**Hand-over note after the customer visit**

The customer cleans supermarkets and clinics at night and can't find staff. They want an autonomous floor scrubber that sweeps, scrubs and dries hard indoor floors in one pass. We would build 2,000 a year.

**Work**
- 1,500 m²/h scrubbed on straight runs; swept width at least 700 mm, right along walls.
- It picks up grit and small litter as it goes, and holds 1.2 kg of it wet.
- 30 L of clean water, 24 L of recovered water.
- 3 hours at a mean 480 W, on 24 V.

**Site**
- Through 900 mm doorways; at most 1.0 m long and 1.2 m high. It turns on the spot within 1.4 m.
- At most 150 kg empty, for the goods lifts.
- Ramps of 8 %, where it must also stand without power. Floors with bumps and dips of 10 mm.
- Wet, with detergent, 5 to 40 °C. People walk about, and there are open stairs.

**Dock (exists already)**
- It meets the robot's rear: two charging contacts, centred 432 and 475 mm above the floor, and two water couplings 60 mm apart, 366 mm up.

**People**
- A cleaner empties and rinses it and changes its wearing parts without tools. A dead robot can be pushed away.
- EN IEC 63327 applies.

**Money**
- Make cost 6,000 euros, with tooling spread over five years inside that figure.

**Who makes it**
- We are a mid-sized maker of cleaning machines. We cut, bend, weld, machine and coat metal, and assemble. Suppliers nearby offer plastics and rubber moulding of every usual kind, castings, forgings, extrusions, springs, printed parts, circuit boards and catalogue drives.

The designer's answer:

## What the brief loads onto the machine

At the 128 kg I allow, plus 30 kg of water, the robot weighs 158 kg. Three cases size most of it:

- **Ramp:** 158 × 9.81 × 0.08 = 124 N, plus about 31 N of rolling drag.
- **Wheel:** with all the weight on two wheels, 158 × 9.81 / 2 = 775 N each.
- **Vacuum:** a wet-duty blower pulls up to 12 kPa. On a tank wall of 0.37 × 0.45 m that is 2 kN.

For the area rate, a 406 mm scrub width at 1.05 m/s gives 0.406 × 1.05 × 3,600 = 1,535 m²/h. The controller allows no higher speed, because of the stairs.

## Where everything goes

| Choice | Taken | Rejected | Why it loses |
|---|---|---|---|
| Scrubbing | two rollers turning against each other | two discs | discs push grit outward and need a separate sweeper |
| Drive axle | 400 mm behind the side brushes | 200 mm further back | the brush tips would swing through 1.6 m; the limit is 1.4 m |
| Drive | hub motors | in-line gearmotors | only about 120 mm is free between wheel bracket and squeegee links |
| Lifts | parallel links | one hinged arm | a 110 mm arm dropping 29 mm tilts the rollers by 15° |
| Tanks | one behind the other | stacked | the lower mouth would hide behind a cover |

The order from front to rear is caster, roller deck, drive wheels, squeegee. The battery lies low, under the tank shelf. Both tank mouths open under one lid.

## Getting grit off the floor

The rollers sweep toward each other, carry grit up between them and throw it over their tops into a tray on each outer side. The trays hold about 0.4 L each. Two 310 mm side brushes feed the deck and reach 37 mm beyond the squeegee's tips, so they clean along a wall.

Deck and squeegee each hang on two links and a self-locking actuator. The actuator's upper pin lies in a slot with 44 mm of travel, so the load floats. At work the deck can follow the floor 17 mm down and 27 mm up, the squeegee 15 and 29. Two springs add about 24 N each to the deck's own weight; I estimate 18 kg on the floor in all, to be weighed.

## Keeping the blade square in bends

The middle of the rear blade trails 297 mm behind the axle. In a bend of 1 m radius a fixed blade would slide 17° askew and let water run to one end. Ours swings 20° each way on a post near the axle, centred by springs. Its bar sits in forks open to the rear, so a caught bar pulls off.

## Torque and force on each axis

- **Wheels:** 155 N × 0.07 m / 2 = 5.4 N m each on the ramp. The motors give 9 N m rated and 20 peak. The load falls between the two bearings. At the bracket the hollow axle sees 775 N × 55 mm = 43 N m, about 64 MPa at its flats.
- **Rollers:** 9 kg each with friction 0.3 needs 9 × 9.81 × 0.3 × 0.035 = 0.93 N m. A 150 W motor at 2,500 rpm through a 16:40 belt gives 1.3 N m after losses.
- **Side brushes:** at most 0.7 kg rests on the bristles: 7 × 0.3 × 0.155 = 0.33 N m, against 0.8.
- **Lifts:** each load weighs under 200 N; the actuators pull 500 N.

## Stopping before the stairs

Each wheel has a 12 N m spring-applied brake: 2 × 12 / 0.07 = 343 N, enough to hold the ramp. From 1.05 m/s on the level the brakes alone stop 158 kg in about 255 mm. The front drop sensor sees an edge 440 mm ahead of the caster's contact with the floor. The stop button opens the contactor's coil circuit, with no software between. Latching levers free the brakes for pushing.

## Materials and processes at 2,000 a year

| Pieces | Material | Process | What it asks of the shape |
|---|---|---|---|
| Covers, lid, bumper | ABS | injection moulding | draft, even 2 to 3.5 mm walls, cored bosses |
| Tanks | HDPE | rotational moulding | 6 mm wall, large radii, fittings welded in |
| Chassis, uprights, shelf, brackets | S235, S355 | laser, press brake | bends clear of holes; clinch nuts in thin sheet |
| Deck hood and end plates | stainless 430 | laser, bending, welding | magnetic, so it holds the trays |
| Lift links and their brackets | stainless 304 | laser, bending | holes reamed after bending |
| Squeegee bar | aluminium A380 | die casting | drafted channel that wedges the blades |
| Blades | natural rubber | die cutting | flat strips that bend to their arc |
| Wheel rim, axle | S235, 42CrMo4 | turning | rim doubles as back iron |
| Wheel tread | TPU | moulded onto the rim | groove to key it |
| Rear tray | ABS | sawn extrusion | one constant section, glued ends |

The cost aim decides the tanks: blow moulds cost far more, and 10,000 sets in five years won't repay them. Rotational moulding allows the 14 mm deep ribs that the recovery tank needs against vacuum; whether they hold at 40 °C, with creep, is still to be calculated. The same aim makes the rear tray a length of profile, and makes one link bracket serve in four places.

## Bought parts, current and water

Motors, actuators, casters, blower, pumps, sensors, computer and battery are catalogue items. With every load at its rating the motor rail draws about 1,140 W / 24 V = 47 A, under a slow 60 A fuse. Cables pass the chassis and panels in grommets, with free loops at deck, squeegee and lid. The suction hose stretches, and sweeps across a trimmed window in the chassis. Recovered water can return through two filters to the clean tank.

## Building and servicing it

1. Chassis, battery rails, both lifts, nose with caster.
2. Deck, wheels, skirt, squeegee.
3. Pumps, blower, dock, uprights, electronics, shelf, tanks, top frame.
4. Battery, from the right; then shells and lid.
5. Rollers, trays, bumper, doors, covers and side brushes.

The battery comes out after the right cover, a hatch and two screws.

## Check against the brief

| Target | Verdict |
|---|---|
| 1,500 m²/h | 1,535 on straight runs at 1.05 m/s, the speed the stairs allow: 2 % over, and only if the wet stopping test bears that speed out |
| Swept width 700 mm | met: 774 |
| 1.2 kg of wet grit | met for wet sand: 0.8 L at about 1.8 kg/L is 1.4 kg; lighter dirt fills the trays sooner |
| 30 L clean | 30 to the overflow at nominal size, with nothing spare; to be tested on moulded tanks |
| 24 L recovered | **missed:** 25 L to the brim, but the float shuts at about 20. The tank must hold 4 L more below the float; how much that lengthens the body has to be worked out |
| 3 h at 480 W | 24 V × 60 Ah / 480 W = 3.0 h, no reserve for ageing or cold, so the battery must grow; to be tested |
| 1.0 m long, 900 mm doors, 1.2 m high | met: 865 with the squeegee swung, 778, 1,070 |
| Turning in 1.4 m | met: 1.24 |
| 150 kg empty | 128 allowed; to be weighed |
| 8 % ramp | drive torque and holding met; grip on wet floors to be tested |
| People and open stairs | on the level 440 − 255 = 185 mm is left for reaction, 0.18 s at full speed, and less while the caster still points ahead after reversing; to be tested. The controller holds full speed to 1.05 m/s because a stop from 1.2 takes about 335 mm and leaves 105 mm, 0.09 s. The wheels run on the wet floor behind the rollers: if the test there shows a longer stop, the front sensor must look further ahead, through a notch in the front shell's foot, which now bounds its view. For people, the 13 mm air tube can't absorb a 255 mm stop: how lidar and cameras slow the robot before contact has to be worked out |
| Bumps and dips of 10 mm | deck and squeegee float further, but the squeegee's blade core runs 35 − 28 = 7 mm above the floor and strikes a bump between its casters, and the blades lose the floor in a dip there: the core must end higher and the blades reach lower; driving over them to be tested |
| No tools | met for emptying (drain hose and cock), rinsing (both mouths under the lid), rollers, trays and blades, and for side brushes (one thumb screw each), splash guard (two thumb nuts) and water filters (behind the right cover, whose three screws turn by hand); plain screws and lock nuts there would need tools. On the floor a brush's screw has 22 mm under it and needs 12 to come out; the raised guard has 27 and needs 11. Reach to the guard's nuts, and to the front filter, half behind the front shell, is to be tested |
| Pushing when dead | the brake levers free the wheels, but a dead robot's lifts stay down: with up to 53 N from the rollers and the squeegee's drag, the push has to be measured |
| Dock | met: contacts at 432 and 475 mm, couplings at 366, 60 apart |
| Detergent, 5 to 40 °C, EN IEC 63327 | to be tested |
| 6,000 euros | not costed, which must be done before release; served by rotational moulding, the profile tray and shared brackets |

**Weak spots.** Down an 8 % ramp the brakes alone give (343 − 124) / 158 = 1.4 m/s², so about 400 mm from 1.05 m/s, which leaves only 40 mm of what the front sensor sees. The controller must therefore slow the robot there to 0.8 m/s, from which it stops in about 230 mm while the tyres grip; the wet test must include the ramp, and may lower that speed. The squeegee has no roll joint, so its blades must take up any cross-fall, yet the casters let them bend only 3 mm: over 10 mm dips they lose the floor. The swing post needs a roll joint, and the blades must reach further below the casters. The clean tank has no drain of its own, so it is emptied through the spray bar, which takes 10 minutes and power: it needs a drain cock.

The model that follows doesn't have the larger recovery tank and battery, the roll joint, the higher blade core, the deeper blades or the clean tank's drain yet. Those changes, the open sums and the wet stopping test hold up its release.

design.py (build123d, millimetres) builds the pieces and their assembly, and ends with product, the parts list, where each made piece names the folder of its shop programs. Its other words: bodies: what moves as one, the first standing still; joins: how the copies of a body hold; joints: a tree, each at 0 in the pose drawn; stops: copies that meet at the end of a range; loops: pins that close a linkage; couples: gears, screws, belts and cables; rolls: how it runs on the floor; springs: their two ends; cables: drawn only; order: each copy with the way it comes from, and how far; show: about six seconds of the product at work; along: threaded on before the wire is fixed; slings: cloth or cord fast to two bodies; carries: the load of its use; yearly: how many are made in a year; spec: the ratings, loads, sizes and flows of such a product; drives: what moves each axis; tools: tool points with their payload. Part 1 of 5:

FILE: design.py
"""Autonomous floor scrubber with a roller deck. X forward from the drive axle, Y to the left, Z up from the floor."""
import math
from contextlib import contextmanager
from functools import cache
from itertools import groupby

from build123d import *


# ---- Skin
WALL, SEAM = 3.5, 0.6
POD_TIP = 140  # the pod's wings end blunt, 3 mm short of their points
CORNER, SHUT_DRAFT = 1.5, 4  # the radius in the mouldings' inside corners; the lean of windows where cavity and core shut on each other
SEAM_X, FOOT_Z = 96, 193  # the widest line of the body; its foot, which is the chassis' underside
BODY = [(193, -245, 449, 316), (450, -237, 424, 307), (720, -211, 381, 286), (1020, -174, 297, 235)]  # z, rear, front, half width
CREASE, FULLNESS = 2, 0.025  # the quarters of the oval meet at twice this angle, for draft
ARCH, ARCH_Y = (-745, -5, 1040.5), 290  # centre x, z and radius of the side covers' edge, at this y
SWOOSH, SWOOSH_RISE, BEVEL_RISE, BLEND = (-657, -149, 838), 5, 4, 26
RIM_Z, RIM_SLOPE, TOP_DECK_T = 970, 17, 3
PANEL = [(137, 193), (92, 574)]  # half width and height at the front panel's foot and head
PANEL_R, PANEL_BEVEL, PANEL_DEPTH, PANEL_T = 26, 21, (4, 13), 3
SHELL_NOTCH = (305, 362, 211)
FRONT_TABS, REAR_TAB, TAB_Y = [(314, 260), (232, 760)], (-36, 865), 215  # x, z of the uprights' lugs for the shells
PANEL_SCREWS = [(117, 228, 401), (76, 542, 372)]  # y, z, x of the boss's end
COVER_SCREWS, COVER_TOP_SCREW = [(94, 564, 283), (251, 219, 263)], (87, 847, -170)  # x, z, |y| of the seat; |y|, z, x of the seat
VENT_TOP, VENT_PITCH, VENT_SLOT = 326, 4.2, 2
VENT_ROWS = [(-26, 20), (-28, 24), (-28, 26), (-26, 28), (-24, 30), (-21, 33), (-19, 35), (-18, 36), (-16, 37), (-12, 34)]
DOCK_SLOT, DOCK_NOTCHES, DOCK_WINDOW = (-188, 286, 386), [(-233, 418, 446), (-228, 461, 489)], (-221, 500, 561)  # floor x, from z, to z
DOCK_SCREWS, DOCK_X = [(80, 262), (80, 535)], -172  # y, z; the dock bracket's rear face
TAIL_PAD, DOCK_BUFFER, WEEP_HOLE = (594, 606, 36, 3), (-236, -227, 20, 293), (108, 531)  # z, z, |y|, proud; x, x, |y|, top; x, z
DOCK_HOOD = [(-205, 498), (-238, 503), (-254, 535, 2), (-236, 545), (-205, 549)]  # over the rear camera
DOCK_STUBS, DOCK_EYE_Z, CONTACT, CONTACT_SCREW_Y = (30, 368), 521, (90, 18, 3), 30  # one stub fills and one drains
HOSE_ARC, HOSE_ENDS, HOSE_RECESS = (-398, 111, 530), (9, 52), 62  # centre x, z, radius; angles; width
FILLER, DRAIN_AT, CLIP_AT, HOSE_BANDS = (-169, 583, 42), 11.3, 33, (43, 49)  # x, z, diameter of a blanking plug; angles along the hose
HATCH, HATCH_PIN_Y, HATCH_SLIT = (895, 160, 46), 62, (96, 2)  # z, width, height; its pins; width and height
POD_FACE, POD_TILT, POD_SEAT_X, POD_DENT = (388, 776), 28, 330, 14
CAMERA_GROMMET = -44  # behind the pod's face
POD_SCREWS, POD_CABLE_Z, LENS_Z = [(-30, 835), (30, 835), (-33, 763), (33, 763)], 780, 756  # y, z
LID_AT, LID_SLOPE = (85.5, 0, 1014.3), 13
LID = [(0, -216, 216, 197), (-15, -228, 236, 216), (-95, -237, 271, 239)]  # below the top, rear, front, half width
SCREEN_AT, SCREEN, SCREEN_PAD, STOP_AT = 11, (150, 238), (-95, 103, 142, 4), -143
SCREEN_SCREWS = [(SCREEN_AT + a * 55, b * 150) for a in (-1, 1) for b in (-1, 1)]
GRIP = [(-56, -31, 8), (-52, -76, 28), (52, -76, 28), (56, -31, 8)]
LID_AXIS, LID_OPEN, HINGE_Y, HINGE_LEAF_Z, HINGE_ROWS = (-168, 0, 1011), 90, 24, -36, (-216, -192)
STRAP, STRAP_FOLDS = (15, 1), (100, 7)  # the lid's two webbing stays: width and thickness; length and rise of a fold
HINGE_SCREWS = [side * HINGE_Y + d for side in (-1, 1) for d in (-11, 11)]
HANDLE_AT, HANDLE_SLOPE, HANDLE_D = (-104, 0, 959), 13, 28
HANDLE_END, HANDLE_SIDE, HANDLE_BACK, HANDLE_R, HANDLE_SWEEP = 186, 238, 130, 42, 21
POST_X, HANDLE_PLATE_Z = -160, 943  # the top frame's rear face, and the screws in it
HINGE_SEAT = (976, 20, 11)  # from this z it leans forward, so that a driver passes over the handle to the hinges' screws, this far up
BLOCK, BLOCK_SCREWS = (-138, -80, 40, -45), [(-122, -27), (-122, 27)]  # rear, front, half width, underside, in the handle's plane
# The bumper and doors in plan: how far forward, half width, fullness
BAND, SHOULDER, BROW, FOOT = (384, 316, 2), (459, 317, 2.04), (503, 318.5, 2.35), (510, 320, 2.55)
SHOULDER_Z, DOOR_TOP, BULGE = 152, 190.5, (38, 10, 39)  # the bulge over a side brush: angle, spread, height
LOWER_EDGE = [(27, 33, 0), (150, 36, 400), (335, 52, 300), (410, 52, 150), (478, 40, 100), (560, 40, 0)]
DOOR_REAR, DOOR_FRONT = [(SEAM_X, 133), (27, 33)], [(336, 33), (331, 130), (317, 152), (304, 153.5), (302, 200)]
SKIRT_EDGE = [(-290, 176, 0), (-200, 161, 200), (-139, 138, 22), (-131, 66, 60), (-98, 33, 45)]
GROOVES = [[(160, 113, 0.6), (130, 113, 1.6), (100, 112.5, 2.4), (75, 112, 2.9), (53, 111.5, 3), (45, 109.5, 3), (39, 103, 3), (20, 73, 3),
            (19, 66, 3), (26, 62.5, 3), (45, 63, 2.9), (75, 64, 2.3),
            (100, 65, 1.7), (130, 65.5, 1.1), (155, 66, 0.6)], [(64, 103, 1.8), (100, 104.5, 1.5), (130, 105.3, 1), (155, 105.7, 0.6)]]  # x, z, radius
DOOR_MAGNETS, DOOR_SEAT_Y = [(120, 172), (180, 172), (150, 128)], 284
BUMPER_SCREWS, NOSE_Z = [(428, 55), (340, 150)], 133
AIR_TUBE, AIR_TUBE_END, AIR_PORT = (13, 21, 1.5), 49.5, (50, 6)  # the bumper's soft lip: deep, high, wall; half its angle; z and size of its hose's hole
BUMPER_EYE, EYE_TILT = (455, 134, 131), 54
SKIRT_GATE = (-228, 0)  # where the sprue is drilled out of the flange, so that no stub bears on the chassis
SKIRT_SCREWS, SKIRT_HOLE = [100, 128, 156], 7  # angles round the body; the wide holes take the moulding's scatter, under flanged heads
HANDLE_WALL, HANDLE_PLATE_T, HANDLE_LUG_Y, KEY_AT, BUTTON_Z = 2, 4, 138, -97, -30.5
LUG_T, LUG_SCREWS = 6, (116, 97)  # the handle's lugs, and the |y| of their screws
BLOCK_TOP = -HANDLE_D / 2 - HANDLE_PLATE_T

# ---- Frame
BEND_R = 1.25  # inside radius of every bend, in thicknesses
CHASSIS_T = 8
FLOOR_Z = FOOT_Z + CHASSIS_T
CHASSIS = [(-232, 62, 160), (-150, 218, 220), (20, 303, 200), (175, 299, 200), (335, 214, 250), (426, 70, 120)]
UPRIGHT_Y, SHELF_Z, TOP_Z = 188, 430, -14  # the uprights' inner faces; the shelf's top; the top frame's, under the rim
UPRIGHT_T, SHELF_T = 5, 4
WALL_Y = UPRIGHT_Y + UPRIGHT_T
CLINCH = {4: (5.4, 7.9, 2), 5: (6.4, 8.7, 2), 6: (8.7, 11, 4)}  # hole, body and height of the nuts in sheet that is thinner than their thread
UPRIGHT_REAR, UPRIGHT_FEET, UPRIGHT_SCREWS = -62, [(-60, -18), (245, 298)], [(-50, 170), (-28, 170), (257, 170), (285, 170)]
BATTERY_WINDOW = (-12, 214, 420)  # in the right upright: the battery slides out by it, and a hand reaches pumps, valves and the tanks' tails
BATTERY_HATCH, BATTERY_HATCH_T, BATTERY_HATCH_SCREWS = (-48, 236, 255, 355), 4, [(x, z) for x in (-37, 226) for z in (264, 346)]
SHELF_REAR, SHELF_TABS, DOCK_TIES, DOCK_T, DOCK_HALF = -138, [(-52, -16), (218, 275)], (60, 450), 2.5, 92
SHELF_SCREWS, TOP_SCREWS, BOX_FLANGE_SCREWS = [(-34, 408), (232, 408), (262, 408)], [(30, -38), (125, -38), (215, -38)], [(270, 275),
        (270, 365)]
TOP_DECK_SCREWS, LID_CABLE = [(-112, 45), (95, 150), (255, 115)], (-124, 70)
WHEEL_SCREWS, NOSE_SCREWS, DOOR_SCREWS = [(-36, 214), (36, 214), (-36, 234), (36, 234)], [(273, 95), (273, 140), (273, 185)], [(125, 250),
        (175, 250)]
DRAIN_SCREWS, DRAIN_TAIL, DRAIN_TURN = [(144, 236), (162, 236)], ((122, 255, 218), (-117, -110, 117), 42), 90  # the cock's tail: root, way, length
DOCK_FOOT_SCREWS = [(-153, 15), (-153, 65)]
NOSE_X, NOSE_T = 310, 6
GROMMETS = [(163, 71), (163, -71), (205, 71), (205, -71), (246, 71), (246, -71), (-156, 122), (235, -218)]
HOSE_WAY, SPRAY_GROMMET = (-134, -60, 14, 110, 30), (226, 168)  # the suction hose sweeps across the one, and the spray hose slides in the other
BOX_X, BOX_T, BOX = 292, 3, (142, 250, 522, 58)  # the electronics panel's rear face; its cover's half width, foot, head, depth
BOX_SCREWS, BOX_GROMMETS = [(149, 300), (149, 470)], [(y, 372) for y in (-115, -62, -8, 45, 107)]
FAN_AT, FAN, BOX_VENT_Z = (76, 305), (60, 25, 50), 480  # the fan blows in over the drivers (side, depth, hole pitch); the air leaves by a row of slots
WALL_HOLES = {1: [(54, 287, 60), (243, 325, 30), (175, 255, 40)], -1: [(243, 378, 30)]}  # by side: x, z and diameter, for hoses and cables

# ---- Wheels and caster
WHEEL_D, WHEEL_W, WHEEL_Y, HUB_AT = 140, 50, 192, 30  # the tread begins HUB_AT outside the bracket's face at WHEEL_Y
WHEEL_BRACKET_T = 8
RIM_D, RIM_BORE, HUB_COVER_T, HUB_SCREW_R, BRAKE_SCREW_R, RIM_GROOVE = 128, 110, 4, 59, 32, (8, 2)
AXLE_D, AXLE_FLATS, AXLE_BORE, AXLE_CABLE = 20, 17, (12, 44), (10, 35, 45)  # bore and its depth; the cable's hole, its z on the axis, its slant
AXLE_SPOT = (12, 11)  # the spot face on which that hole is drilled: its diameter, and how far along the hole from the axis
RELEASE_AT, RELEASE_TURN, RELEASE_REACH = 125, 20, 125  # each brake's hand lever: from straight down, its throw, its length
CASTER_X, CASTER_SCREWS = 364, [(336, 28), (392, 28)]
CASTER, SMALL_CASTER = (100, 32, 30, 112), (50, 18, 14, 57)  # wheel diameter and width, trail, fork height

# ---- Parallel links, alike for deck and squeegee
LINK, LINK_HOLES, LINK_Z, CHEEK_Y, PIN_D = 110, (30, 70), 105, 55, 8  # length; pins above a bracket's base; a raised bracket's base
LINK_RISE = LINK_Z + sum(LINK_HOLES) - FOOT_Z
LINK_RUN = math.sqrt(LINK ** 2 - LINK_RISE ** 2)
BRACKET_SCREWS, LIFTS = [(-4, 30), (36, 30)], {"deck": 175, "squeegee": -35}  # x of each lift's moving pins
# Each actuator's upper pin lies in a slot, so that its load floats on the floor. The rollers touch at 29 and the squeegee's casters at 28; at full stroke
# each pin then rides about 15 up, and its load can follow the floor 15 down and 29 up. Two springs on the deck's pin bring its weight up to 18 kg.
FLOAT, DROPS = 44, {"deck": 46, "squeegee": 43}
ACTUATOR, TOWER_Y, TOWER_SCREWS = 165, 23, [(-10, 45), (10, 45)]
DECK_SPRING, DECK_SPRING_Y, DECK_SPRING_Z = (12, 1.4), 36, 218  # outside and wire diameters; beside the cheeks; the lower anchors

# ---- Roller deck
DECK_X, ROLLER_PITCH, ROLLER_Z, ROLLER_D, ROLLER_L = 164, 72, 64, 70, 406
PLATE_Y, PLATE_T, BELT_CENTRES, MOTOR_HOLES, BELT_TAKE_UP = 207, 4, 77, 47.14, 3  # NEMA 23 face, in slots
BELT_PITCH, PULLEY_TEETH, BELT_AT = 3, (40, 16), -13.5  # HTD 3M
KEEL, HOUSING_FLAT = 23, 20.5  # nothing hard reaches further under the rollers' axes: 12 above the floor when they touch it
HOUSING_SCREW_R, IDLER_SCREWS, BELT_COVER_SCREWS = 20.5, [(-20, 50), (20, 50)], [(-37, 62), (37, 88)]
# Two debris trays slide out sideways on ledges of the hood, each beside its roller's idler; the rear one passes between tyre and roller
HOOD_T, LEDGE, LEDGE_RISE = 2, 16, 15
TRAY, TRAY_LIP, TRAY_MAGNETS = [(237, 178, 2), (243, 178, 2), (251, 154, 20), (276.5, 118, 12)], 90, [(263, 95)]  # the front one's plan
TRAY_PLAY = 0.5  # to the hood's wall and ledge
REAR_TRAY, REAR_TRAY_T, TRAY_END_T, TRAY_GRIP = (72, 94, -215, PLATE_Y), 1.2, 3, (85, 91)  # back, lip, ends; x and z of its grip and magnet
SPRAY_AT, SPRAY_Y, SPRAY_BEND = (228, 99), (170, -195), (36, 16)

# ---- Side brushes
BRUSH_AT, BRUSH_TILT, BRUSH_R, BRUSH_TUFTS = (400, 232, 60), 7, 155, 12
BRUSH_SCREWS = [(-14, 12), (14, 12), (-14, -26), (14, -26)]
# Each motor rides on a hinged arm. Its weight bends the bristles, 13 deep at the most and then over a third of their turn
ARM_PIN, ARM_Y, ARM_T, ARM_SWING, ARM_SCREWS = (340, 86), 225, 4, (-2, 3.5), [(-9, 96), (9, 96)]  # x and z; up and down; y and z

# ---- Squeegee
SWING_X, SWING, STOP_R, CARRIER_Z = -5, 20, 34, (94, 104)
STOP_SCREW = (SWING_X - STOP_R - LIFTS["squeegee"], 0)  # in its link bracket
REAR_ARC, FRONT_ARC = (220.5, 517), (395, 638)  # centre x and radius of each blade's outer face
BLADE_T, BLADE_Z, BLADE_TIPS = 3, (25, 77), (350, 325)
BAR_Z, BAR_WALL, BAR_END, CORE_Z, CORE_END, PEG_Z = (43, 83), 3.5, 316, 35, 334, 47
REAR_PEGS, FRONT_PEGS, PEG_SLOT, NOTCH_PITCH, BLADE_NOTCH = (70, 200, 326), (70, 190, 305), (19, 4.5), 62, (5, 7)
CORE_PORT = 27  # the suction hole in the blade core
PORT_X, WING_SCREW, CORE_SCREW, PITCH_SCREW, SMALL_CASTER_AT = -265, (-259, 110), (-246, 168), (-246, 55), (-176, 150)
HEEL_SCREW, BAR_SEAM = (-275, 45), (292, 50)  # sets the bar's pitch against the thumb screw; y and foot of the seam near each end
SMALL_CASTER_Z = BLADE_Z[0] + 3  # the casters let the blades bend this far
GUARD, GUARD_SCREW = (40, 194, 50), (-132, 41)  # centre x, radius and half angle of the splash guard; its thumb nuts clear the apron
SPRING_POST, SPRING_Z = (-125, 52), 116
HOSE_D, HOSE_RISE, HOSE_CUFF = 38, 9, 73

# ---- Tanks and water: 30 litres to the clean tank's overflow; 25 to the recovery tank's brim, and its ball shuts at 20
TANKS = {"recovery": (-135, 45, 90, 26), "clean": (51, 285, 22, 90)}  # rear, front, corner radii at the rear and at the front
TANK_HALF, TANK_WALL, TANK_TOP, NECKS, NECK_TOP, MOUTH_RIM = 185, 6, -75, (-16, 200), 8, 10
NECK_D, WIDE_NECK = 110, (136, 270)  # the recovery tank's mouth takes a forearm, and basket and float lift out through it
NECK_SEAL = (2, 0.8, 9)  # thick, tight on the neck, and out from it
BREATHER = (112, 0, 12)  # vent and overflow, in the clean tank's top: x and y in the rim's plane, and the hole
TANK_RIBS = {"recovery": (14, 16, (500, 590, 680, 770)), "clean": (4, 32, (570, 710))}  # depth, floor, heights; the deep ones bear the blower's 12 kPa
INLET_AT, BLOWER_AT, PIPE = (-70, 85), (-80, -105), (32, 2, 392, 865)  # diameter, wall, foot, head
PIPE_HOOD, BASKET, CAGE = (8, 32), (63, 76, 150), (53, 56)  # underside and top; beside the pipe, diameter, depth
BALL_D, BALL_SEAT, BALL_RISE = 45, 28, 60
SPIGOT, DRAIN_SPIGOT, LEVEL_STEM = 8, 19, 435  # for hoses 8 x 12 and 19 x 25
PORTS = {"recovery": {"drain": (5, 145), "strainer": (-40, 145), "level": (-25, -140)},
         "clean": {"strainer": (186, 133), "return": (200, -130), "fill": (235, 70), "level": (165, -30)}}

# ---- Electrics
BATTERY, BATTERY_FOOT = (-8, 148, -180, 120, 205), (30, 3)  # rear, front, right, left, height; its foot's reach and thickness
RAIL, RAIL_X, RAIL_SCREWS, BATTERY_SCREW_Y = (30, -212, 110, 12), (8, 132), (-110, 90), -200  # width, ends, height
LIDAR_X = 334
# Three drop sensors look out under the front shell, at the floor in the tracks of the caster and both wheels. They see an edge 440 before the caster
# reaches it, and the brakes alone stop 158 kg from 1.05 m/s in 255. A fourth looks 500 behind the wheels, for docking.
DROP_SENSORS, DROP_EYE, DROP_DIP, DROP_EARS = [(389, 0, 0), (326, 178, 10), (326, -178, -10)], (13, 13), 30, 17  # x, y, heading; ahead and up
REAR_DROP_X, REAR_DROP_EYE = -196, (-256, 170)
BOARDS = {"Power board": ((-62, 452), (140, 110)), "Control board": ((75, 452), (100, 80))}  # middle y and z; size
STANDOFF, FUSE_RISE = 10, 9.5  # under the boards; from an outlet to its fuse
SOCKETS = {  # each board's connectors, from its middle
    "Power board": {"minus": (-54, -42), "plus": (-39, -42), "blower": (-24, -42), "traction": (0, -40), "front roller": (28, -42),
                    "rear roller": (48, -42), "recycle pump": (-58, -18), "right brush": (-46, -18), "squeegee lift": (-34, -18),
                    "deck lift": (20, -18), "left brush": (32, -18), "clean pump": (44, -18), "valve": (56, -18), "link": (34, 46)},
    "Control board": {"supply": (-33, -32), "contactor": (-21, -32), "right drop": (-8, -32), "left drop": (6, -32), "bumper": (19, -32),
                      "blower": (32, -32), "diverter": (18, -19), "recovery level": (40, -20), "clean level": (40, -9),
                      "traction": (-41, -19), "front roller": (-41, -8), "rear roller": (-41, 3), "front drop": (-41, 14),
                      "rear drop": (-41, 25), "link": (-25, 32), "fan": (-13, 32), "computer": (2, 32), "stop": (17, 32), "key": (30, 32),
                      "button": (41, 20), "isolator": (41, 9)},
}


# ======== Helpers
def sin(a):
    return math.sin(math.radians(a))


def cos(a):
    return math.cos(math.radians(a))


def tan(a):
    return math.tan(math.radians(a))


def ease(v):
    v = min(max(v, 0), 1)
    return v * v * (3 - 2 * v)


def steps(a, b, count):
    return [a + (b - a) * k / count for k in range(count + 1)]


def both(points):
    """Each (y, ...) and its twin on the other side."""
    return [(side * p[0], *p[1:]) for p in points for side in (-1, 1)]


def pairs(points):
    """Each (x, y) and its twin on the other side."""
    return [(x, side * y) for x, y in points for side in (-1, 1)]


def ring_of(count, r, first=0):
    return [(r * cos(first + 360 * k / count), r * sin(first + 360 * k / count)) for k in range(count)]


def side_plane(y=0):
    """Sketch x and z at this y; the normal points to -Y."""
    return Plane.XZ.offset(-y)


def outline(corners, grow=0):
    """A face from corners (u, v) or (u, v, radius); grow moves every side outward."""
    points = [Vector(c[0], c[1]) for c in corners]
    way = math.copysign(1, sum(p.cross(q).Z for p, q in zip(points, points[1:] + points[:1])))
    runs = []
    for k, corner in enumerate(corners):
        a, b = (points[k] - points[k - 1]).normalized(), (points[(k + 1) % len(points)] - points[k]).normalized()
        p = points[k] + Vector(a.Y + b.Y, -a.X - b.X) * (way * grow / (1 + a.dot(b)))
        if len(corner) < 3 or not corner[2]:
            runs.append([p])
            continue
        r, half = max(corner[2] + grow * way * math.copysign(1, a.cross(b).Z), 0.4), math.acos(a.dot(b)) / 2
        runs.append([p - a * r * math.tan(half), p + (b - a).normalized() * r * (1 / math.cos(half) - 1), p + b * r * math.tan(half)])
    edges = []
    for run, after in zip(runs, runs[1:] + runs[:1]):
        if len(run) == 3:
            edges.append(Edge.make_three_point_arc(*run))
        if (after[0] - run[-1]).length > 1e-6:
            edges.append(Edge.make_line(run[-1], after[0]))
    face = Face(Wire(edges))
    return face if face.normal_at().Z > 0 else -face


def oblong(u0, u1, v0, v1, r=0):
    return [(u0, v0, r), (u1, v0, r), (u1, v1, r), (u0, v1, r)]


def centred(length, width, r=0):
    return oblong(-length / 2, length / 2, -width / 2, width / 2, r)


def mirrored(half):
    """Corners on the +u side, listed upward, and their twins."""
    return [*half, *((-c[0], *c[1:]) for c in reversed(half))]


def prism(plane, corners, start, end, draft=0, at=None, grow=0):
    """The outline from start to end along the plane's normal. It has its size at `at`, and narrows along the normal by draft."""
    at = start if at is None else at
    if not draft:
        return Solid.extrude(plane.offset(start) * outline(corners, grow), plane.z_dir * (end - start))
    return Solid.make_loft([(plane.offset(d) * outline(corners, grow - (d - at) * tan(draft))).outer_wire() for d in (start, end)], True)


def rod(start, way, length, d, draft=0):
    """A cylinder or cone of diameter d at start; it widens along the way by draft."""
    plane = Plane(start, z_dir=way)
    return Solid.make_cone(d / 2, d / 2 + length * tan(draft), length, plane) if draft else Solid.make_cylinder(d / 2, length, plane)


def block(x0, x1, y0, y1, z0, z1):
    return Solid.make_box(abs(x1 - x0), abs(y1 - y0), abs(z1 - z0), Plane((min(x0, x1), min(y0, y1), min(z0, z1))))


def cut(*solids):
    add(list(solids), mode=Mode.SUBTRACT)


def trim(solid):
    add(solid, mode=Mode.INTERSECT)


def rounded_end(solid, axis, r):
    """The solid with the edges of its first face along the axis rounded."""
    return solid.fillet(r, solid.faces().filter_by(GeomType.PLANE).sort_by(axis)[0].edges())


def tube(d, bore, z0, z1):
    return rod((0, 0, z0), (0, 0, 1), z1 - z0, d) - rod((0, 0, z0), (0, 0, 1), z1 - z0, bore) if bore else rod((0, 0, z0), (0, 0, 1),
            z1 - z0, d)


def holes(plane, points, d, start=-12, end=12):
    """Drills the part in hand square to the plane."""
    cut(*(rod(plane.from_local_coords((u, v, start)), plane.z_dir, end - start, d) for u, v in points))


def spun(profile):
    """Turns the profile (radius, z) about Z in the part in hand."""
    revolve(Plane.XZ * outline(profile), Axis.Z)


def turned(profile):
    with BuildPart() as piece:
        spun(profile)
    return piece.part


def bent(plane, path, t, start, end):
    """Sheet of thickness t along its middle line in the plane, from start to end along the normal."""
    points, sides = [Vector(*p) for p in path], ([], [])
    for k, p in enumerate(points):
        a, b = ((points[min(max(i, 0), len(path) - 2) + 1] - points[min(max(i, 0), len(path) - 2)]).normalized() for i in (k - 1, k))
        for side, corners in zip((1, -1), sides):
            q = p + Vector(-a.Y - b.Y, a.X + b.X) * (side * t / 2 / (1 + a.dot(b)))
            corners.append((q.X, q.Y, (0 < k < len(path) - 1) * t * (BEND_R + (a.cross(b).Z * side < 0))))
    return prism(plane, sides[0] + sides[1][::-1], start, end)


def lengthwise(half):
    """Corners (x, y) on the left side, from the rear forward, and their twins."""
    return [*half, *((c[0], -c[1], *c[2:]) for c in reversed(half))]


def moulding(form):
    """A moulded shell is what its hull (the shape of the cavity) and its keep (all that the core leaves free) share."""
    hull, keep = form
    with BuildPart() as shell:
        add(hull)
        trim(keep)
    return shell.part


# ======== The skin's surfaces
RIM = Plane((0, 0, RIM_Z), (cos(RIM_SLOPE), 0, -sin(RIM_SLOPE)), (sin(RIM_SLOPE), 0, cos(RIM_SLOPE)))
LID_TOP = Plane(LID_AT, (cos(LID_SLOPE), 0, -sin(LID_SLOPE)), (sin(LID_SLOPE), 0, cos(LID_SLOPE)))
POD = Plane((POD_FACE[0], 0, POD_FACE[1]), (0, 1, 0), (cos(POD_TILT), 0, -sin(POD_TILT)))
HINGE_FACE = Plane((POST_X, 0, HINGE_SEAT[0]), (0, -1, 0), (-cos(HINGE_SEAT[1]), 0, sin(HINGE_SEAT[1])))
HANDLE_AXIS = RIM.to_local_coords(Vector(HANDLE_AT))
HANDLE = Plane(HANDLE_AT, (cos(HANDLE_SLOPE), 0, -sin(HANDLE_SLOPE)), (sin(HANDLE_SLOPE), 0, cos(HANDLE_SLOPE)))


def girth(z):
    """Rear, front and half width of the body at this height."""
    weights = [math.prod((z - other[0]) / (row[0] - other[0]) for other in BODY if other is not row) for row in BODY]
    return [sum(w * row[k] for w, row in zip(weights, BODY)) for k in (1, 2, 3)]


def skin_point(z, angle, inset=0):
    """On the body at this height: angle 0 is the nose, 90 the left seam, 180 the tail."""
    front, turn = abs(angle) <= 90, min(abs(angle), 180 - abs(angle)) / 90
    here, above = girth(z), girth(z + 1)
    a, b = (abs(here[k] - SEAM_X * (k < 2)) - inset * math.hypot(1, above[k] - here[k]) for k in (int(front), 2))
    t0, t1 = 0 if front else CREASE, 90 - CREASE
    t, full = t0 + (t1 - t0) * turn, 1 + FULLNESS * sin(180 * turn) ** 2
    dx, y = full * a * (cos(t) - cos(t1)) / (cos(t0) - cos(t1)) * (1 if front else -1), full * b * (sin(t) - sin(t0)) / (sin(t1) - sin(t0))
    beyond = lambda circle: (math.hypot(SEAM_X + dx - circle[0], z - circle[1]) - circle[2]) / BLEND
    if front:
        swell = -BEVEL_RISE * ease((520 - z) / 330) * ease(1 - beyond(ARCH)) * ease(dx / 170)
        swell -= POD_DENT * ease((z - 705) / 65) * ease((900 - z) / 75) * ease((215 - y) / 125)
    else:
        swell = SWOOSH_RISE * ease(0.5 - beyond(SWOOSH)) * ease(-dx / 150) * ease((z - 130) / 260)
    grow = 1 + swell / math.hypot(dx, y)
    return Vector(SEAM_X + dx * grow, math.copysign(y * grow, angle), z)


def on_skin(z, wanted, first, last, inset=0):
    """The point between two angles at which wanted(point) changes its sign."""
    for _ in range(30):
        middle = (first + last) / 2
        first, last = (middle, last) if (wanted(skin_point(z, middle, inset)) > 0) == (wanted(skin_point(z, first, inset)) > 0) else (first,
                middle)
    return skin_point(z, first, inset)


def nose_x(y, z, inset=0):
    return on_skin(z, lambda p: p.Y - abs(y) - 1e-6, 0, 90, inset).X


def tail_x(y, z, inset=0):
    return on_skin(z, lambda p: p.Y - abs(y) - 1e-6, 180, 90.001, inset).X


def flank_y(x, z, inset=0):
    return on_skin(z, lambda p: p.X - x, 0, 180, inset).Y


def oval(point, spans=((-90, 90, 30), (90.001, 180, 17), (-180, -90.001, 17))):
    """A closed line round the body through point(angle): the front half and the two rear quarters."""
    runs = [[point(a) for a in steps(*span)] for span in spans]
    for run, before in zip(runs, runs[-1:] + runs):
        run[0] = before[-1]
    return Wire([Edge.make_spline(run, parameters=list(range(len(run)))) for run in runs])


@cache
def skin(z0, z1, inset=0, pitch=30):
    return Solid.make_loft([oval(lambda a: skin_point(z, a, inset)) for z in steps(z0, z1, max(round((z1 - z0) / pitch), 3))])


def rim_line(inset, below=0):
    """Where the body meets the rim's plane, in that plane."""
    def point(angle):
        z = RIM_Z
        for _ in range(12):
            z = RIM_Z - below / cos(RIM_SLOPE) - skin_point(z, angle, inset).X * tan(RIM_SLOPE)
        p = RIM.to_local_coords(skin_point(z, angle, inset))
        return Vector(p.X, p.Y, -below)
    return oval(point, ((-90, 90, 16), (90.001, 180, 8), (-180, -90.001, 8)))


def arch(side, grow=0):
    """The room of a side cover: a cone about Y, so that its edge has draft."""
    return rod((ARCH[0], side * SEAM / 2, ARCH[1]), (0, side, 0), 340, 2 * (ARCH[2] + grow - ARCH_Y * tan(1)), 1)


def both_arches():
    r0, r1 = (ARCH[2] + SEAM + (y - ARCH_Y) * tan(1) for y in (0, 340))
    return Solid.revolve(Pos(ARCH[0], 0, ARCH[1]) * outline([(0, -340), (r1, -340), (r0, 0), (r1, 340), (0, 340)]), 70,
                         Axis((ARCH[0], 0, ARCH[1]), (0, -1, 0)))


def above_rim(below):
    return prism(RIM, oblong(-500, 600, -400, 400), -below, 300)


def reach(shape, angle):
    """From the body's middle to a plan (front, half width, fullness), along this angle."""
    return ((abs(cos(angle)) / (shape[0] - SEAM_X)) ** shape[2] + (abs(sin(angle)) / shape[1]) ** shape[2]) ** (-1 / shape[2])


def nose_profile(angle, band):
    """(radius, z) down the bumper or a door: band, shoulder, brow, wall, lip. The bumper's lip is the air tube, a piece of its own."""
    turn, side = abs(angle), ease(abs(angle) / 52)
    bulge = BULGE[2] * math.exp(-(((turn - BULGE[0]) / BULGE[1]) ** 2))
    brow, foot = reach(BROW, angle), reach(FOOT, angle)
    brow_z, lip_z = 116 + 17 * side, 60 + 13 * side - 10 * ease((turn - 50) / 55)
    lip = foot + bulge * 0.85 + 13 - 5 * ease((turn - 30) / 50) + 7 * math.exp(-(((turn - 49) / 6) ** 2))
    lip = max(lip, foot + bulge + 5) if band else foot + bulge + 0.3
    top = [(reach(BAND, angle) - 1.2, FOOT_Z + 6), (reach(BAND, angle), SHOULDER_Z + 2)] if band else [(150, SHOULDER_Z + 0.4)]
    return [*top, (reach(SHOULDER, angle), SHOULDER_Z), (brow + bulge * 0.08, brow_z),
            ((brow + foot) / 2 + bulge * 0.74, (brow_z + lip_z) / 2 + 2), (foot + bulge, lip_z), (lip, lip_z - 9), (lip + 1.2, 20)]


def skirt_profile(angle):
    """(radius, z) down the rear skirt: ledge, flare, wall."""
    turn = min(abs(angle), 360 - abs(angle))
    body, back = reach((2 * SEAM_X - BODY[0][1], BODY[0][3], 2.04), angle), ease((turn - 95) / 85)
    flare = body + 2.5 + 24.5 * back ** 1.5
    return [(150, FOOT_Z), (body + 0.5 + 7 * back ** 2, FOOT_Z), (flare, 138 + 40 * back), (flare + 2, 20)]


def blended(edges, corners):
    """A line through these edges, rounded where the numbered ones start."""
    back = {k: min(WALL / 2, 0.4 * edges[k - 1].length, 0.4 * edges[k].length) for k in corners}
    line = []
    for k, edge in enumerate(edges):
        start, end = back.get(k, 0) / edge.length, 1 - back.get(k + 1, 0) / edge.length
        if start:
            line.append(Edge.make_bezier(line[-1] @ 1, edge @ 0, edge @ start))
        line.append(edge.trim(start, end) if start or end < 1 else edge)
    return Wire(line)


def swept(profile, first, last, count, inset=0, curved=None, blends=()):
    """A solid round the body's middle through upright profiles; the corner numbered `curved` lies on a curve, and `blends` are rounded."""
    sections = []
    for angle in steps(first, last, count):
        points, beside = profile(angle), profile(angle + 0.1)
        square = [1 / math.hypot(1, (b[0] - p[0]) / (p[0] * math.radians(0.1))) for p, b in zip(points, beside)]
        moved = []
        for k, (r, z) in enumerate(points):
            sides = [Vector(p[1] - q[1], (q[0] - p[0]) * square[k]).normalized()
                     for p, q in zip(points[max(k - 1, 0):k + 1], points[max(k, 1):k + 2])]
            mitre = (sides[0] + sides[-1]) * (inset / (1 + sides[0].dot(sides[-1])))
            moved.append((r - mitre.X / square[k], z - mitre.Y))
        hub, over = 120 - inset, inset * (points[0][0] > 150)
        moved = [(hub, moved[0][1] + over), (moved[0][0], moved[0][1] + over), *moved[1:-1], (moved[-1][0], 20 - inset), (hub, 20 - inset)]
        spots = [Vector(SEAM_X + r * cos(angle), r * sin(angle), z) for r, z in moved]
        edges, k = [], 0
        while k < len(spots):
            if k == curved:
                edges.append(Edge.make_spline(spots[k:k + 3], parameters=[0, 1, 2]))
                k += 2
            else:
                edges.append(Edge.make_line(spots[k], spots[(k + 1) % len(spots)]))
                k += 1
        sections.append(blended(edges, blends))
    return Solid.make_loft(sections)


def rooted(part, bosses, r=CORNER):
    """Adds the bosses to the part in hand, and rounds the foot of each."""
    for one in bosses:
        add(one)
        fillet(max(Wire.combine(part.edges(Select.NEW)), key=lambda w: w.length).edges(), r)


def boss(start, way, length, d=9, pilot=3.4, deep=None):
    """A cored screw boss, from its end face toward the wall that carries it."""
    return rod(start, way, length, d, 0.6) - rod(start, way, deep or length, pilot, -0.55) if pilot else rod(start, way, length, d, 0.6)


# ======== Covers
def panel_corners(grow=0):
    (y0, z0), (y1, z1) = PANEL
    return outline(mirrored([(y0 + (y0 - y1) * 30 / (z1 - z0), z0 - 30 - grow / 10), (y1, z1, PANEL_R)]), grow)


def panel_x(y, z):
    return nose_x(y, z) - PANEL_DEPTH[0] - (PANEL_DEPTH[1] - PANEL_DEPTH[0]) * (z - PANEL[0][1]) / (PANEL[1][1] - PANEL[0][1])


def recess(levels):
    """A solid along X through the panel's outline; each level is (grow, x at y and z)."""
    wires = []
    for grow, x in levels:
        edges = panel_corners(grow).outer_wire().order_edges()
        wires.append(Wire([Edge.make_spline([Vector(x(p.X, p.Y), p.X, p.Y) for p in (e @ t for t in steps(0, 1, 8))],
                                            parameters=list(range(9))) for e in edges]))
    return Solid.make_loft(wires, True)


@cache
def panel_face(inset):
    """All behind the front panel's face."""
    sections = []
    for z in steps(150 - inset, 640 + inset, 8):
        face = [Vector(panel_x(y, z) - inset * math.hypot(1, y / 270), y, z) for y in steps(-185 - inset, 185 + inset, 12)]
        back = [Vector(290 - inset, p.Y, z) for p in (face[-1], face[0])]
        sections.append(Wire([Edge.make_spline(face, parameters=list(range(13))), Edge.make_line(face[-1], back[0]), Edge.make_line(*back),
                              Edge.make_line(back[1], face[0])]))
    return Solid.make_loft(sections)


def panel_lug(y, z):
    """A tongue from the opening's side wall, behind the panel."""
    (y0, z0), (y1, z1) = PANEL
    side, wall = math.copysign(1, y), lambda level: y0 + (y1 - y0) * (level - z0) / (z1 - z0) + 3
    return [(y - side * 8, z - 7, 4), (side * wall(z - 7), z - 7, 1), (side * wall(z + 7), z + 7, 1), (y - side * 8, z + 7, 4)]


def shell_notch(side, grow):
    """The shallow step at the shell's foot, beside the lidar."""
    x0, x1, top = SHELL_NOTCH
    wires = []
    for z, depth in ((165 - grow, 4), (top - 3 + grow / 2, 4), (top + 2 + grow, -1.5)):
        floor = [on_skin(z, lambda p: p.X - x, 0, 90, depth + grow) for x in steps(x0 - grow, x1 + grow, 2)]
        floor = [Vector(p.X, side * p.Y, z) for p in floor]
        outer = [floor[2] + Vector(40, side * 2, 0), floor[0] + Vector(2, side * 30, 0)]
        wires.append(Wire([Edge.make_three_point_arc(*floor), Edge.make_line(floor[2], outer[0]), Edge.make_line(*outer),
                           Edge.make_line(outer[1], floor[0])]))
    return Solid.make_loft(wires, True)


POD_SEAT = mirrored([(48, 748.5, 12), (56, 845, 12)])


@cache
def front_shell_form():
    opening = [(-9, lambda y, z: 300), (0, lambda y, z: panel_x(y, z) - 0.5), (PANEL_BEVEL + 2, lambda y, z: nose_x(y, z) + 1),
               (PANEL_BEVEL + 5, lambda y, z: 480)]
    behind = [(-15, lambda y, z: 305), (-6, lambda y, z: panel_x(y, z) - 2.5 - WALL),
              (PANEL_BEVEL + 4, lambda y, z: nose_x(y, z) + 1.5 - WALL), (PANEL_BEVEL + 7, lambda y, z: 485)]
    with BuildPart() as hull:
        add(skin(170, 980))
        cut(above_rim(TOP_DECK_T + 0.3), recess(opening) - [prism(Plane.YZ, panel_lug(y, z), 290, x, SHUT_DRAFT, x)
                for y, z, x in both(PANEL_SCREWS)])
        cut(*(rod((x + 1, y, z), (-1, 0, 0), 5, 4) for y, z, x in both(PANEL_SCREWS)))
        cut(rounded_end(prism(Plane.YZ, POD_SEAT, POD_SEAT_X, 400, -3), Axis.X, CORNER))  # the pod's seat
        cut(*(rod((POD_SEAT_X + 1, y, z), (-1, 0, 0), WALL + 2, 5.3) for y, z in POD_SCREWS))
        for side in (-1, 1):
            cut(shell_notch(side, 0))
    with BuildPart() as room:
        add(skin(160, 990, WALL))
        cut(rounded_end(prism(Plane.YZ, POD_SEAT, POD_SEAT_X - WALL, 400, -3, grow=WALL), Axis.X, 2 * CORNER))
        fillet(room.edges(Select.NEW), CORNER)
        cut(shell_notch(1, WALL), shell_notch(-1, WALL), recess(behind))
    with BuildPart() as keep:
        add(prism(side_plane(), [(SEAM_X + SEAM / 2, FOOT_Z - 1.5), (500, FOOT_Z + 2.5), (500, 1000), (SEAM_X + SEAM / 2, 1000)],
                  -330, 330))
        cut(both_arches(), *room.part.solids(), *(prism(Plane.YZ, panel_lug(y, z), 280, x - 3, SHUT_DRAFT, x, 1) for y, z, x in both(PANEL_SCREWS)))
        add([prism(Plane.YZ, panel_lug(y, z), x - 3, x + 15, -1, grow=-0.5) for y, z, x in both(PANEL_SCREWS)])
        add([boss((x, side * TAB_Y, z), (1, 0, 0), 55, 8.4, deep=33) for side in (-1, 1) for x, z in FRONT_TABS])
    return hull.part, keep.part


def make_front_shell():
    with BuildPart() as shell:
        add(moulding(front_shell_form()))
        cut(rod((POD_SEAT_X + 2, 0, POD_CABLE_Z), (-1, 0, 0), 8, 20))  # cable hole, drilled where the sprue stood
    return shell.part


@cache
def front_panel_form():
    (y0, z0), (y1, z1) = PANEL
    with BuildPart() as keep:
        add(prism(Plane.YZ, mirrored([(y0, z0 + 2), (y1, z1, PANEL_R)]), 300, 470, -0.6, 400, -SEAM - 0.3))
        cut(panel_face(PANEL_T))
        add([boss((x, y, z), (1, 0, 0), 25, 7.5, 2.8) for y, z, x in both(PANEL_SCREWS)])
    return panel_face(0), keep.part


def make_front_panel():
    return moulding(front_panel_form())


def pod_body(inset=0):
    face = (POD.offset(-inset) * outline(mirrored([(50, -39, 24), (67, 37, 14)]), -inset)).outer_wire()
    neck = (POD.offset(-9 - inset / 2) * outline(mirrored([(60, -44.5, 28), (78, 41, 14)]), -inset)).outer_wire()
    waist = (Plane((338, 0, 776), (0, 1, 0), (cos(14), 0, -sin(14))) * outline(mirrored([(82, -37, 36), (104, 79, 12)]),
            -inset)).outer_wire()
    root = (Plane.YZ.offset(245 - inset) * outline(mirrored([(105, 738, 40), (222, 892, 8)]), -inset)).outer_wire()
    nose = Solid.make_loft([face, neck], True)
    if inset:
        nose = rounded_end(nose, Axis(POD.origin, -POD.z_dir), CORNER)
    return nose + Solid.make_loft([neck, waist, root]) - above_rim(inset + 0.5)


@cache
def pod_form():
    with BuildPart() as hull:
        add(pod_body())
        cut(prism(Plane.YZ, oblong(-37, 37, 772, 796, 10), 374, 420, -10, 385))
    with BuildPart() as keep:
        add(prism(Plane.YZ, oblong(-POD_TIP, POD_TIP, 720, 900), 280, 420, -SHUT_DRAFT, 310))
        cut(pod_body(3), skin(680, 920, -0.9))
        rooted(keep, [boss((POD_SEAT_X + 2 * (z > POD_FACE[1]), y, z), (1, 0, 0), 65, 9.6, 4) for y, z in POD_SCREWS])
    return hull.part, keep.part


def make_camera_pod():
    with BuildPart() as pod:
        add(moulding(pod_form()))
        holes(Plane.YZ.offset(378), [(0, LENS_Z)], 10)
    return pod.part


def hatch_corners():
    return oblong(-HATCH[1] / 2, HATCH[1] / 2, HATCH[0] - HATCH[2] / 2, HATCH[0] + HATCH[2] / 2, 22)

@cache
def rear_shell_form():
    with BuildPart() as hull:
        add(skin(580, 1040, 0, 40))
        cut(both_arches(), prism(Plane.YZ, oblong(-68, 68, 982, 1060, 5), -200, -150, SHUT_DRAFT, -170))
        cut(prism(Plane.YZ, oblong(-40, 40, HATCH[0] - 16, HATCH[0] + 16, 8), -210, -170, SHUT_DRAFT, -188),
            prism(Plane.YZ, oblong(-33, 33, 931, 964, 4), -210, -165, SHUT_DRAFT, -180))
        cut(*(rod((HANDLE_AT[0], side * 140, HANDLE_AT[2]), (0, side, 0), 70, HANDLE_D + 0.6, 0.6) for side in (-1, 1)))
    with BuildPart() as keep:
        add(block(-250, SEAM_X - SEAM / 2, -330, 330, 570, 1050))
        cut(above_rim(TOP_DECK_T + 0.3), skin(560, 1060, WALL, 40))
        add([boss((REAR_TAB[0], side * TAB_Y, REAR_TAB[1]), (-1, 0, 0), 70, 8.4) for side in (-1, 1)])
    return hull.part, keep.part


def make_rear_shell():
    with BuildPart() as shell:
        add(moulding(rear_shell_form()))
        holes(Plane.YZ.offset(-180), both([(HATCH_PIN_Y, HATCH[0])]), 6)
    return shell.part


@cache
def hatch_form():
    with BuildPart() as keep:
        add(prism(Plane.YZ, hatch_corners(), -205, -165, 1, -188))
        cut(skin(840, 950, -0.2), prism(Plane.YZ, oblong(-HATCH_SLIT[0] / 2, HATCH_SLIT[0] / 2, HATCH[0], HATCH[0] + HATCH_SLIT[1], 0.8), -210, -170, -1, -188))
        add([rod((-200, y, HATCH[0]), (1, 0, 0), 24, 6.3) for y in (-HATCH_PIN_Y, HATCH_PIN_Y)])
    return skin(850, 940, -4), keep.part


def make_charge_flap():
    return moulding(hatch_form())


def hose_point(angle, depth=0):
    """On the drain hose's middle line, which lies in a slanted plane under the left cover's skin."""
    x, z = HOSE_ARC[0] + HOSE_ARC[2] * cos(angle), HOSE_ARC[1] + HOSE_ARC[2] * sin(angle)
    return Vector(x, 258 + 0.27 * x + 0.012 * (z - 200) - depth, z)


def hose_recess(grow):
    wires = []
    for depth, half in ((24 + grow, HOSE_RECESS / 2 - 5 + grow), (-75, HOSE_RECESS / 2 + 4 + grow)):
        def point(angle, out, ahead=0):
            p = hose_point(angle, depth)
            shift = Vector(cos(angle) * out - sin(angle) * ahead, 0, sin(angle) * out + cos(angle) * ahead)
            return p + shift + Vector(0, 0.27 * shift.X + 0.012 * shift.Z, 0)
        first, last = HOSE_ENDS[0] - 3 - grow / 10, HOSE_ENDS[1]
        sides = [[point(a, s * half) for a in (first, (first + last) / 2, last)] for s in (1, -1)]
        wires.append(Wire([Edge.make_three_point_arc(*sides[0]), Edge.make_three_point_arc(sides[0][2], point(last, 0, half), sides[1][2]),
                           Edge.make_three_point_arc(*sides[1][::-1]), Edge.make_line(sides[1][0], sides[0][0])]))
    recess = Solid.make_loft(wires, True)
    return recess.fillet(CORNER + grow, min(recess.faces(), key=lambda f: f.center().Y - 0.27 * f.center().X).edges())


def round_hose_recess(room):
    """The left cover's hollow round the recess's wall. Its root is rounded on either side of the skin's crease."""
    halves = []
    for keep in (Keep.TOP, Keep.BOTTOM):
        with BuildPart() as half:
            add(room.split(Plane.YZ.offset(SEAM_X), keep))
            cut(hose_recess(WALL))
            fillet([e for e in half.edges(Select.NEW) if abs(e.center().X - SEAM_X) > 0.1], CORNER)
        halves.append(half.part)
    return halves[0] + halves[1]


def dock_openings(side):
    """Each ends in a square edge of the full wall, where the skin has come forward to its floor. The core forms them, and shuts on the skin."""
    for (x, z0, z1), r in zip([DOCK_SLOT, *DOCK_NOTCHES, DOCK_WINDOW], (16, 7, 7, 7)):
        end = [Vector(x, side * flank_y(x, z), z) for z in steps(z0 + 1, z1 - 1, 3)]
        low, high = (Vector(x, -side * 5, p.Z + way * abs(p.Y) * tan(0.7)) for p, way in ((end[0], -1), (end[-1], 1)))
        face = Face(Wire([Edge.make_line(low, end[0]), Edge.make_spline(end), Edge.make_line(end[-1], high), Edge.make_line(high, low)]))
        face = face.fillet_2d(r, [v for v in face.vertices() if side * v.Y > 0])
        yield Solid.extrude(Pos(15, 0, 0) * face, (-90, 0, 0))


@cache
def side_cover_form(side):
    """side -1: the right cover; 1: the left one, with the drain hose's recess."""
    out = Plane.XZ if side < 0 else Plane((0, 0, 0), (1, 0, 0), (0, 1, 0))
    flip = lambda corners: [(c[0], -side * c[1], *c[2:]) for c in corners]
    with BuildPart() as hull:
        add(skin(170, 890, 0, 18))
        z0, z1, wide, proud = TAIL_PAD
        add(prism(out, flip(oblong(tail_x(0, z0) - proud, tail_x(0, z0) + 9, z0, z1, 2)), 0, wide, 1))
        for x, z, y in COVER_SCREWS:
            cut(rod((x, side * (y + 3), z), (0, side, 0), 40, 10.5, 0.6))
        y, z, x = COVER_TOP_SCREW
        cut(rod((x - 4, side * y, z), (-1, 0, 0), 20, 10.5, 0.6), rod((x + 0.5, side * y, z), (-1, 0, 0), 6, 5.5))
        if side > 0:
            cock = hose_point(DRAIN_AT)
            cut(hose_recess(0))
            cut(prism(out, flip(oblong(cock.X - 25, cock.X + 21, 160, cock.Z + 34, 6)), 235, cock.Y, -SHUT_DRAFT, cock.Y - 30))  # it passes over the cock
    with BuildPart() as room:
        add(skin(152, 908, WALL, 18))
        add(prism(out, flip(oblong(tail_x(0, z0) - proud + WALL, tail_x(0, z0) + 12, z0 + WALL, z1 - WALL, 1)), -5, wide - WALL, 1, 0))
    with BuildPart() as keep:
        add(arch(side))
        trim(prism(Plane.YZ, [(-side * 5, FOOT_Z + 3.8), (side * 350, FOOT_Z), (side * 350, 950), (-side * 5, 950)], -300, 330))
        cut(round_hose_recess(room.part) if side > 0 else room.part)
        cut(*dock_openings(side))
        cut(*(prism(out, flip(oblong(x0, x1, z - VENT_SLOT / 2, z + VENT_SLOT / 2, 0.8)), flank_y(x0, z) - 8, flank_y(x1, z) + 3, 0.6, flank_y((x0 + x1) / 2, z))
              for (x0, x1), z in zip(VENT_ROWS, steps(VENT_TOP, VENT_TOP - 9 * VENT_PITCH, 9))))
        if side > 0:
            cut(rod(hose_point(CLIP_AT, 35), (0, 1, 0), 20, 8), rod((WEEP_HOLE[0], 305, WEEP_HOLE[1]), (0, -1, 0), 25, 3, 0.6))
        add([boss((x, side * y, z), (0, side, 0), 40, 16, 0) for x, z, y in COVER_SCREWS])
        y, z, x = COVER_TOP_SCREW
        add(prism(Plane.YZ, oblong(*sorted((side * (y - 8), side * (y + 24))), z - 7, z + 7, 3), x - 20, x))
    return hull.part, keep.part


def filler_plane():
    x, z, _ = FILLER
    here, ahead, above = (Vector(a, flank_y(a, b), b) for a, b in ((x, z), (x + 1, z), (x, z + 1)))
    return Plane(here, z_dir=(above - here).cross(ahead - here))


def side_cover(side):
    with BuildPart() as cover:
        add(moulding(side_cover_form(side)))
        cut(*(rod((x, side * (y - 1), z), (0, side, 0), 6, 5.5) for x, z, y in COVER_SCREWS))
        if side > 0:
            cut(rod(filler_plane().offset(3).origin, -filler_plane().z_dir, 10, 25))
    return cover.part


def make_right_cover():
    return side_cover(-1)


def make_left_cover():
    return side_cover(1)


def rear_cover_body(inset):
    """Just inside the side covers, with the dock's slot, the two contact steps and the camera's hood."""
    x, z0, z1 = DOCK_SLOT
    with BuildPart() as body:
        add(skin(230 - inset, 600 + inset, WALL + 1.5 + inset, 24))
        cut(prism(side_plane(), [(-290, z0 - 4), (x, z0, 12), (x, z1, 12), (-290, z1 + 4)], -260, 260, grow=inset))
        if inset:
            fillet(body.edges(Select.NEW), CORNER)
        for x, z0, z1 in DOCK_NOTCHES:
            cut(prism(side_plane(), [(-290, z0 - 3), (x + 2, z0, CORNER), (x + 2, z1, CORNER), (-290, z1 + 3)], -160, 160, grow=inset))
            if inset:
                fillet(body.edges(Select.NEW), CORNER)
        cut(*(rod((DOCK_X - 33 + inset, y, z), (-1, 0, 0), 40, 12 + 2 * inset, 1) for y, z in both(DOCK_SCREWS[:1])))  # short bosses
        if inset:
            fillet(body.edges(Select.NEW), CORNER)
        profile = [(x, z, *(r + 2 * inset for r in nose)) for x, z, *nose in DOCK_HOOD]
        hood = [(side_plane(y) * outline(profile, -inset - abs(y) / 12)).outer_wire() for y in (-30, 0, 30)]
        hood = Solid.make_loft(hood, True) & prism(Plane.YZ, oblong(-28, 28, 480, 570), -270, -200, -2, -230, -inset)
        add(hood.fillet(CORNER, [e for e in hood.edges() if abs(e.center().Y) > 20]) if inset else hood)
        if not inset:
            fillet(body.edges(Select.NEW), CORNER)
    return body.part


@cache
def rear_cover_form():
    with BuildPart() as keep:
        add(prism(Plane.YZ, mirrored([(196, 250, 10), (196, 400, 10), (120, 420, 10), (100, 578, 10)]), -280, -140, 1, -200))
        cut(rear_cover_body(3))
        rooted(keep, [boss((DOCK_X, y, z), (-1, 0, 0), 60, 10, 3.8) for y, z in both(DOCK_SCREWS)])
        cut(rod((-236, 0, DOCK_EYE_Z), (-1, 0, 0), 20, 10))
    with BuildPart() as hull:
        add(rear_cover_body(0))
        cut(*(rod((x + 6, y, (z0 + z1) / 2), (-1, 0, 0), 5, d) for x, z0, z1 in DOCK_NOTCHES
              for y, d in (*both([(CONTACT_SCREW_Y, 4.5)]), (0, 14))))
    return hull.part, keep.part


def make_rear_cover():
    with BuildPart() as cover:
        add(moulding(rear_cover_form()))
        holes(Plane.YZ.offset(DOCK_SLOT[0]), both([DOCK_STUBS]), 16.5, -1, 4)
    return cover.part


def grooves(hull, side, first, last):
    """The long, tapering U that runs from the skirt into the door, and the fine line in it: their stretch between two values of x."""
    for line in GROOVES:
        for inside, run in groupby(line, lambda p: first <= p[0] <= last):
            if inside:
                marks = list(run)
                points = [max((p for p, _ in hull.find_intersection_points(Axis((x, 0, z), (0, side, 0)))),
                              key=lambda p: side * p.Y) + Vector(0, side * r / 3, 0) for x, z, r in marks]
                ways = [points[min(k + 1, len(points) - 1)] - points[max(k - 1, 0)] for k in range(len(points))]
                out = Vector(0, side, 0)
                yield Solid.make_loft([Wire.make_circle(m[2], Plane(p, out - w * (out.dot(w) / w.dot(w)), w))
                                       for m, p, w in zip(marks, points, ways)], True)


def skirt_edge():
    return [*SKIRT_EDGE, (DOOR_REAR[1][0] - 1, 33), (DOOR_REAR[0][0] - 1.4, DOOR_REAR[0][1])]


@cache
def skirt_form():
    with BuildPart() as hull:
        add(swept(skirt_profile, 80, 280, 40))
        cut(*(groove for side in (-1, 1) for groove in grooves(hull.part, side, 0, 105)))
        holes(Plane.XY.offset(FOOT_Z), pairs([skirt_screw(a) for a in SKIRT_SCREWS]), SKIRT_HOLE, -WALL - 1, 1)
    with BuildPart() as keep:
        add(prism(side_plane(), [*skirt_edge(), (SEAM_X - 0.4, 200), (-290, 200)], -340, 340))
        cut(swept(skirt_profile, 76, 284, 40, WALL, blends=(2, 3)))
        with BuildSketch(Plane.XY.offset(180)):
            with Locations((SEAM_X, 0)):
                Ellipse(305, 280)
        extrude(amount=30, taper=1, mode=Mode.SUBTRACT)
    return hull.part, keep.part


def skirt_screw(angle):
    return round(SEAM_X + 317 * cos(angle)), round(292 * sin(angle))


def make_rear_skirt():
    with BuildPart() as skirt:
        add(moulding(skirt_form()))
        holes(Plane.XY.offset(FOOT_Z), [SKIRT_GATE], SKIRT_HOLE, -WALL - 1, 1)
    return skirt.part


@cache
def door_form():
    """The left door; the right one is its mirror image."""
    profile = lambda angle: nose_profile(angle, True)
    edge = [(SEAM_X + 0.6, DOOR_TOP), (SEAM_X + 0.6, DOOR_REAR[0][1]), (LOWER_EDGE[0][0] + 0.6, LOWER_EDGE[0][1]), LOWER_EDGE[1],
            (DOOR_FRONT[0][0] - 1, LOWER_EDGE[2][1]), *DOOR_FRONT[1:4], (DOOR_FRONT[4][0], DOOR_TOP)]
    with BuildPart() as hull:
        add(swept(profile, 30, 122, 30, 0, 4, (2, 5)))
        cut(*grooves(hull.part, 1, 30, 200))
    with BuildPart() as keep:
        add(prism(side_plane(), edge, -345, -190, 0.6, -325))
        cut(swept(profile, 26, 126, 30, WALL, 4, (3, 6)))
        rooted(keep, [boss((x, DOOR_SEAT_Y, z), (0, 1, 0), 50, 15.5, 10.5) for x, z in DOOR_MAGNETS], 1)
        cut(*(rod((x, DOOR_SEAT_Y, z), (0, 1, 0), 3, 12.1) for x, z in DOOR_MAGNETS))
    return hull.part, keep.part


def make_left_door():
    return moulding(door_form())


def make_right_door():
    with BuildPart() as door:
        add(make_left_door().mirror(Plane.XZ))
    return door.part


def eye_plane(side):
    """The face of a bumper camera's window."""
    x, y, z = BUMPER_EYE
    return Plane((x, side * y, z), (-side * sin(27), cos(27), 0), (cos(EYE_TILT) * cos(27), side * cos(EYE_TILT) * sin(27), sin(EYE_TILT)))


def eye_funnel(side, grow=0):
    """The well that leads down to that camera."""
    eye = eye_plane(side)
    return prism(Plane(eye.origin, eye.x_dir, (0, 0, 1)), oblong(-42, 42, -15, 15, 14), -26, 30, -8, 0, grow)


def bumper_edge():
    rear = [(DOOR_FRONT[3][0] + 9, 170), (DOOR_FRONT[2][0] + 1, 150), (DOOR_FRONT[1][0] + 1.2, 130)]
    return [*rear, (DOOR_FRONT[0][0] + 0.4, LOWER_EDGE[2][1]), *LOWER_EDGE[3:]]


@cache
def bumper_form():
    profile = lambda angle: nose_profile(angle, False)
    with BuildPart() as hull:
        add(swept(profile, -62, 62, 50, 0, 3))
        cut(eye_funnel(1), eye_funnel(-1))
    with BuildPart() as keep:
        add(prism(side_plane(), [*bumper_edge(), (560, 170)], -345, 345))
        cut(swept(profile, -64, 64, 50, WALL, 3))
        add([eye_funnel(side, 2.5) & eye_plane(side) * block(-80, 80, -60, 60, -8, 60) for side in (-1, 1)])
        add([boss((x, y, NOSE_Z), (0, 0, 1), 25, 10, 3.8) for x, y in pairs(BUMPER_SCREWS)])
    return hull.part, keep.part


def bumper_wall(angle, z):
    """On the wall that backs the air tube."""
    (r0, z0), (r1, z1) = nose_profile(angle, False)[-2:]
    r = r0 + (r1 - r0) * (z - z0) / (z1 - z0)
    return Vector(SEAM_X + r * cos(angle), r * sin(angle), z)


def make_bumper():
    with BuildPart() as bumper:
        add(moulding(bumper_form()))
        cut(rod(bumper_wall(0, AIR_PORT[0]) + Vector(2, 0, 0), (-1, 0, 0), 8, AIR_PORT[1]))
    return bumper.part


def lid_body(inset=0):
    """In the plane of the lid's top."""
    rings = []
    for (z, x0, x1, half), (side, down) in zip(LID, ((0.35, 1), (1.04, 0.45), (1.04, 1))):
        rings.append(Wire.make_ellipse((x1 - x0) / 2 - inset * side, half - inset * side, Plane(((x0 + x1) / 2, 0, z - inset * down))))
    return Solid.make_loft(rings, True)


def lid_tail(inset=0):
    """The strap that covers the hinges."""
    rings = [(Plane.XY.offset(z - inset * down) * outline(mirrored([(back, x, 8), (front, -180, 4)]), -inset * side)).outer_wire()
             for z, x, back, front, side, down in ((0.8, -214, 62, 88, 0.3, 1), (-26, -253, 54, 98, 1, 0.5), (-94, -259, 55.5, 101, 1, 1))]
    return Solid.make_loft(rings, True).rotate(Axis.Z, -90)
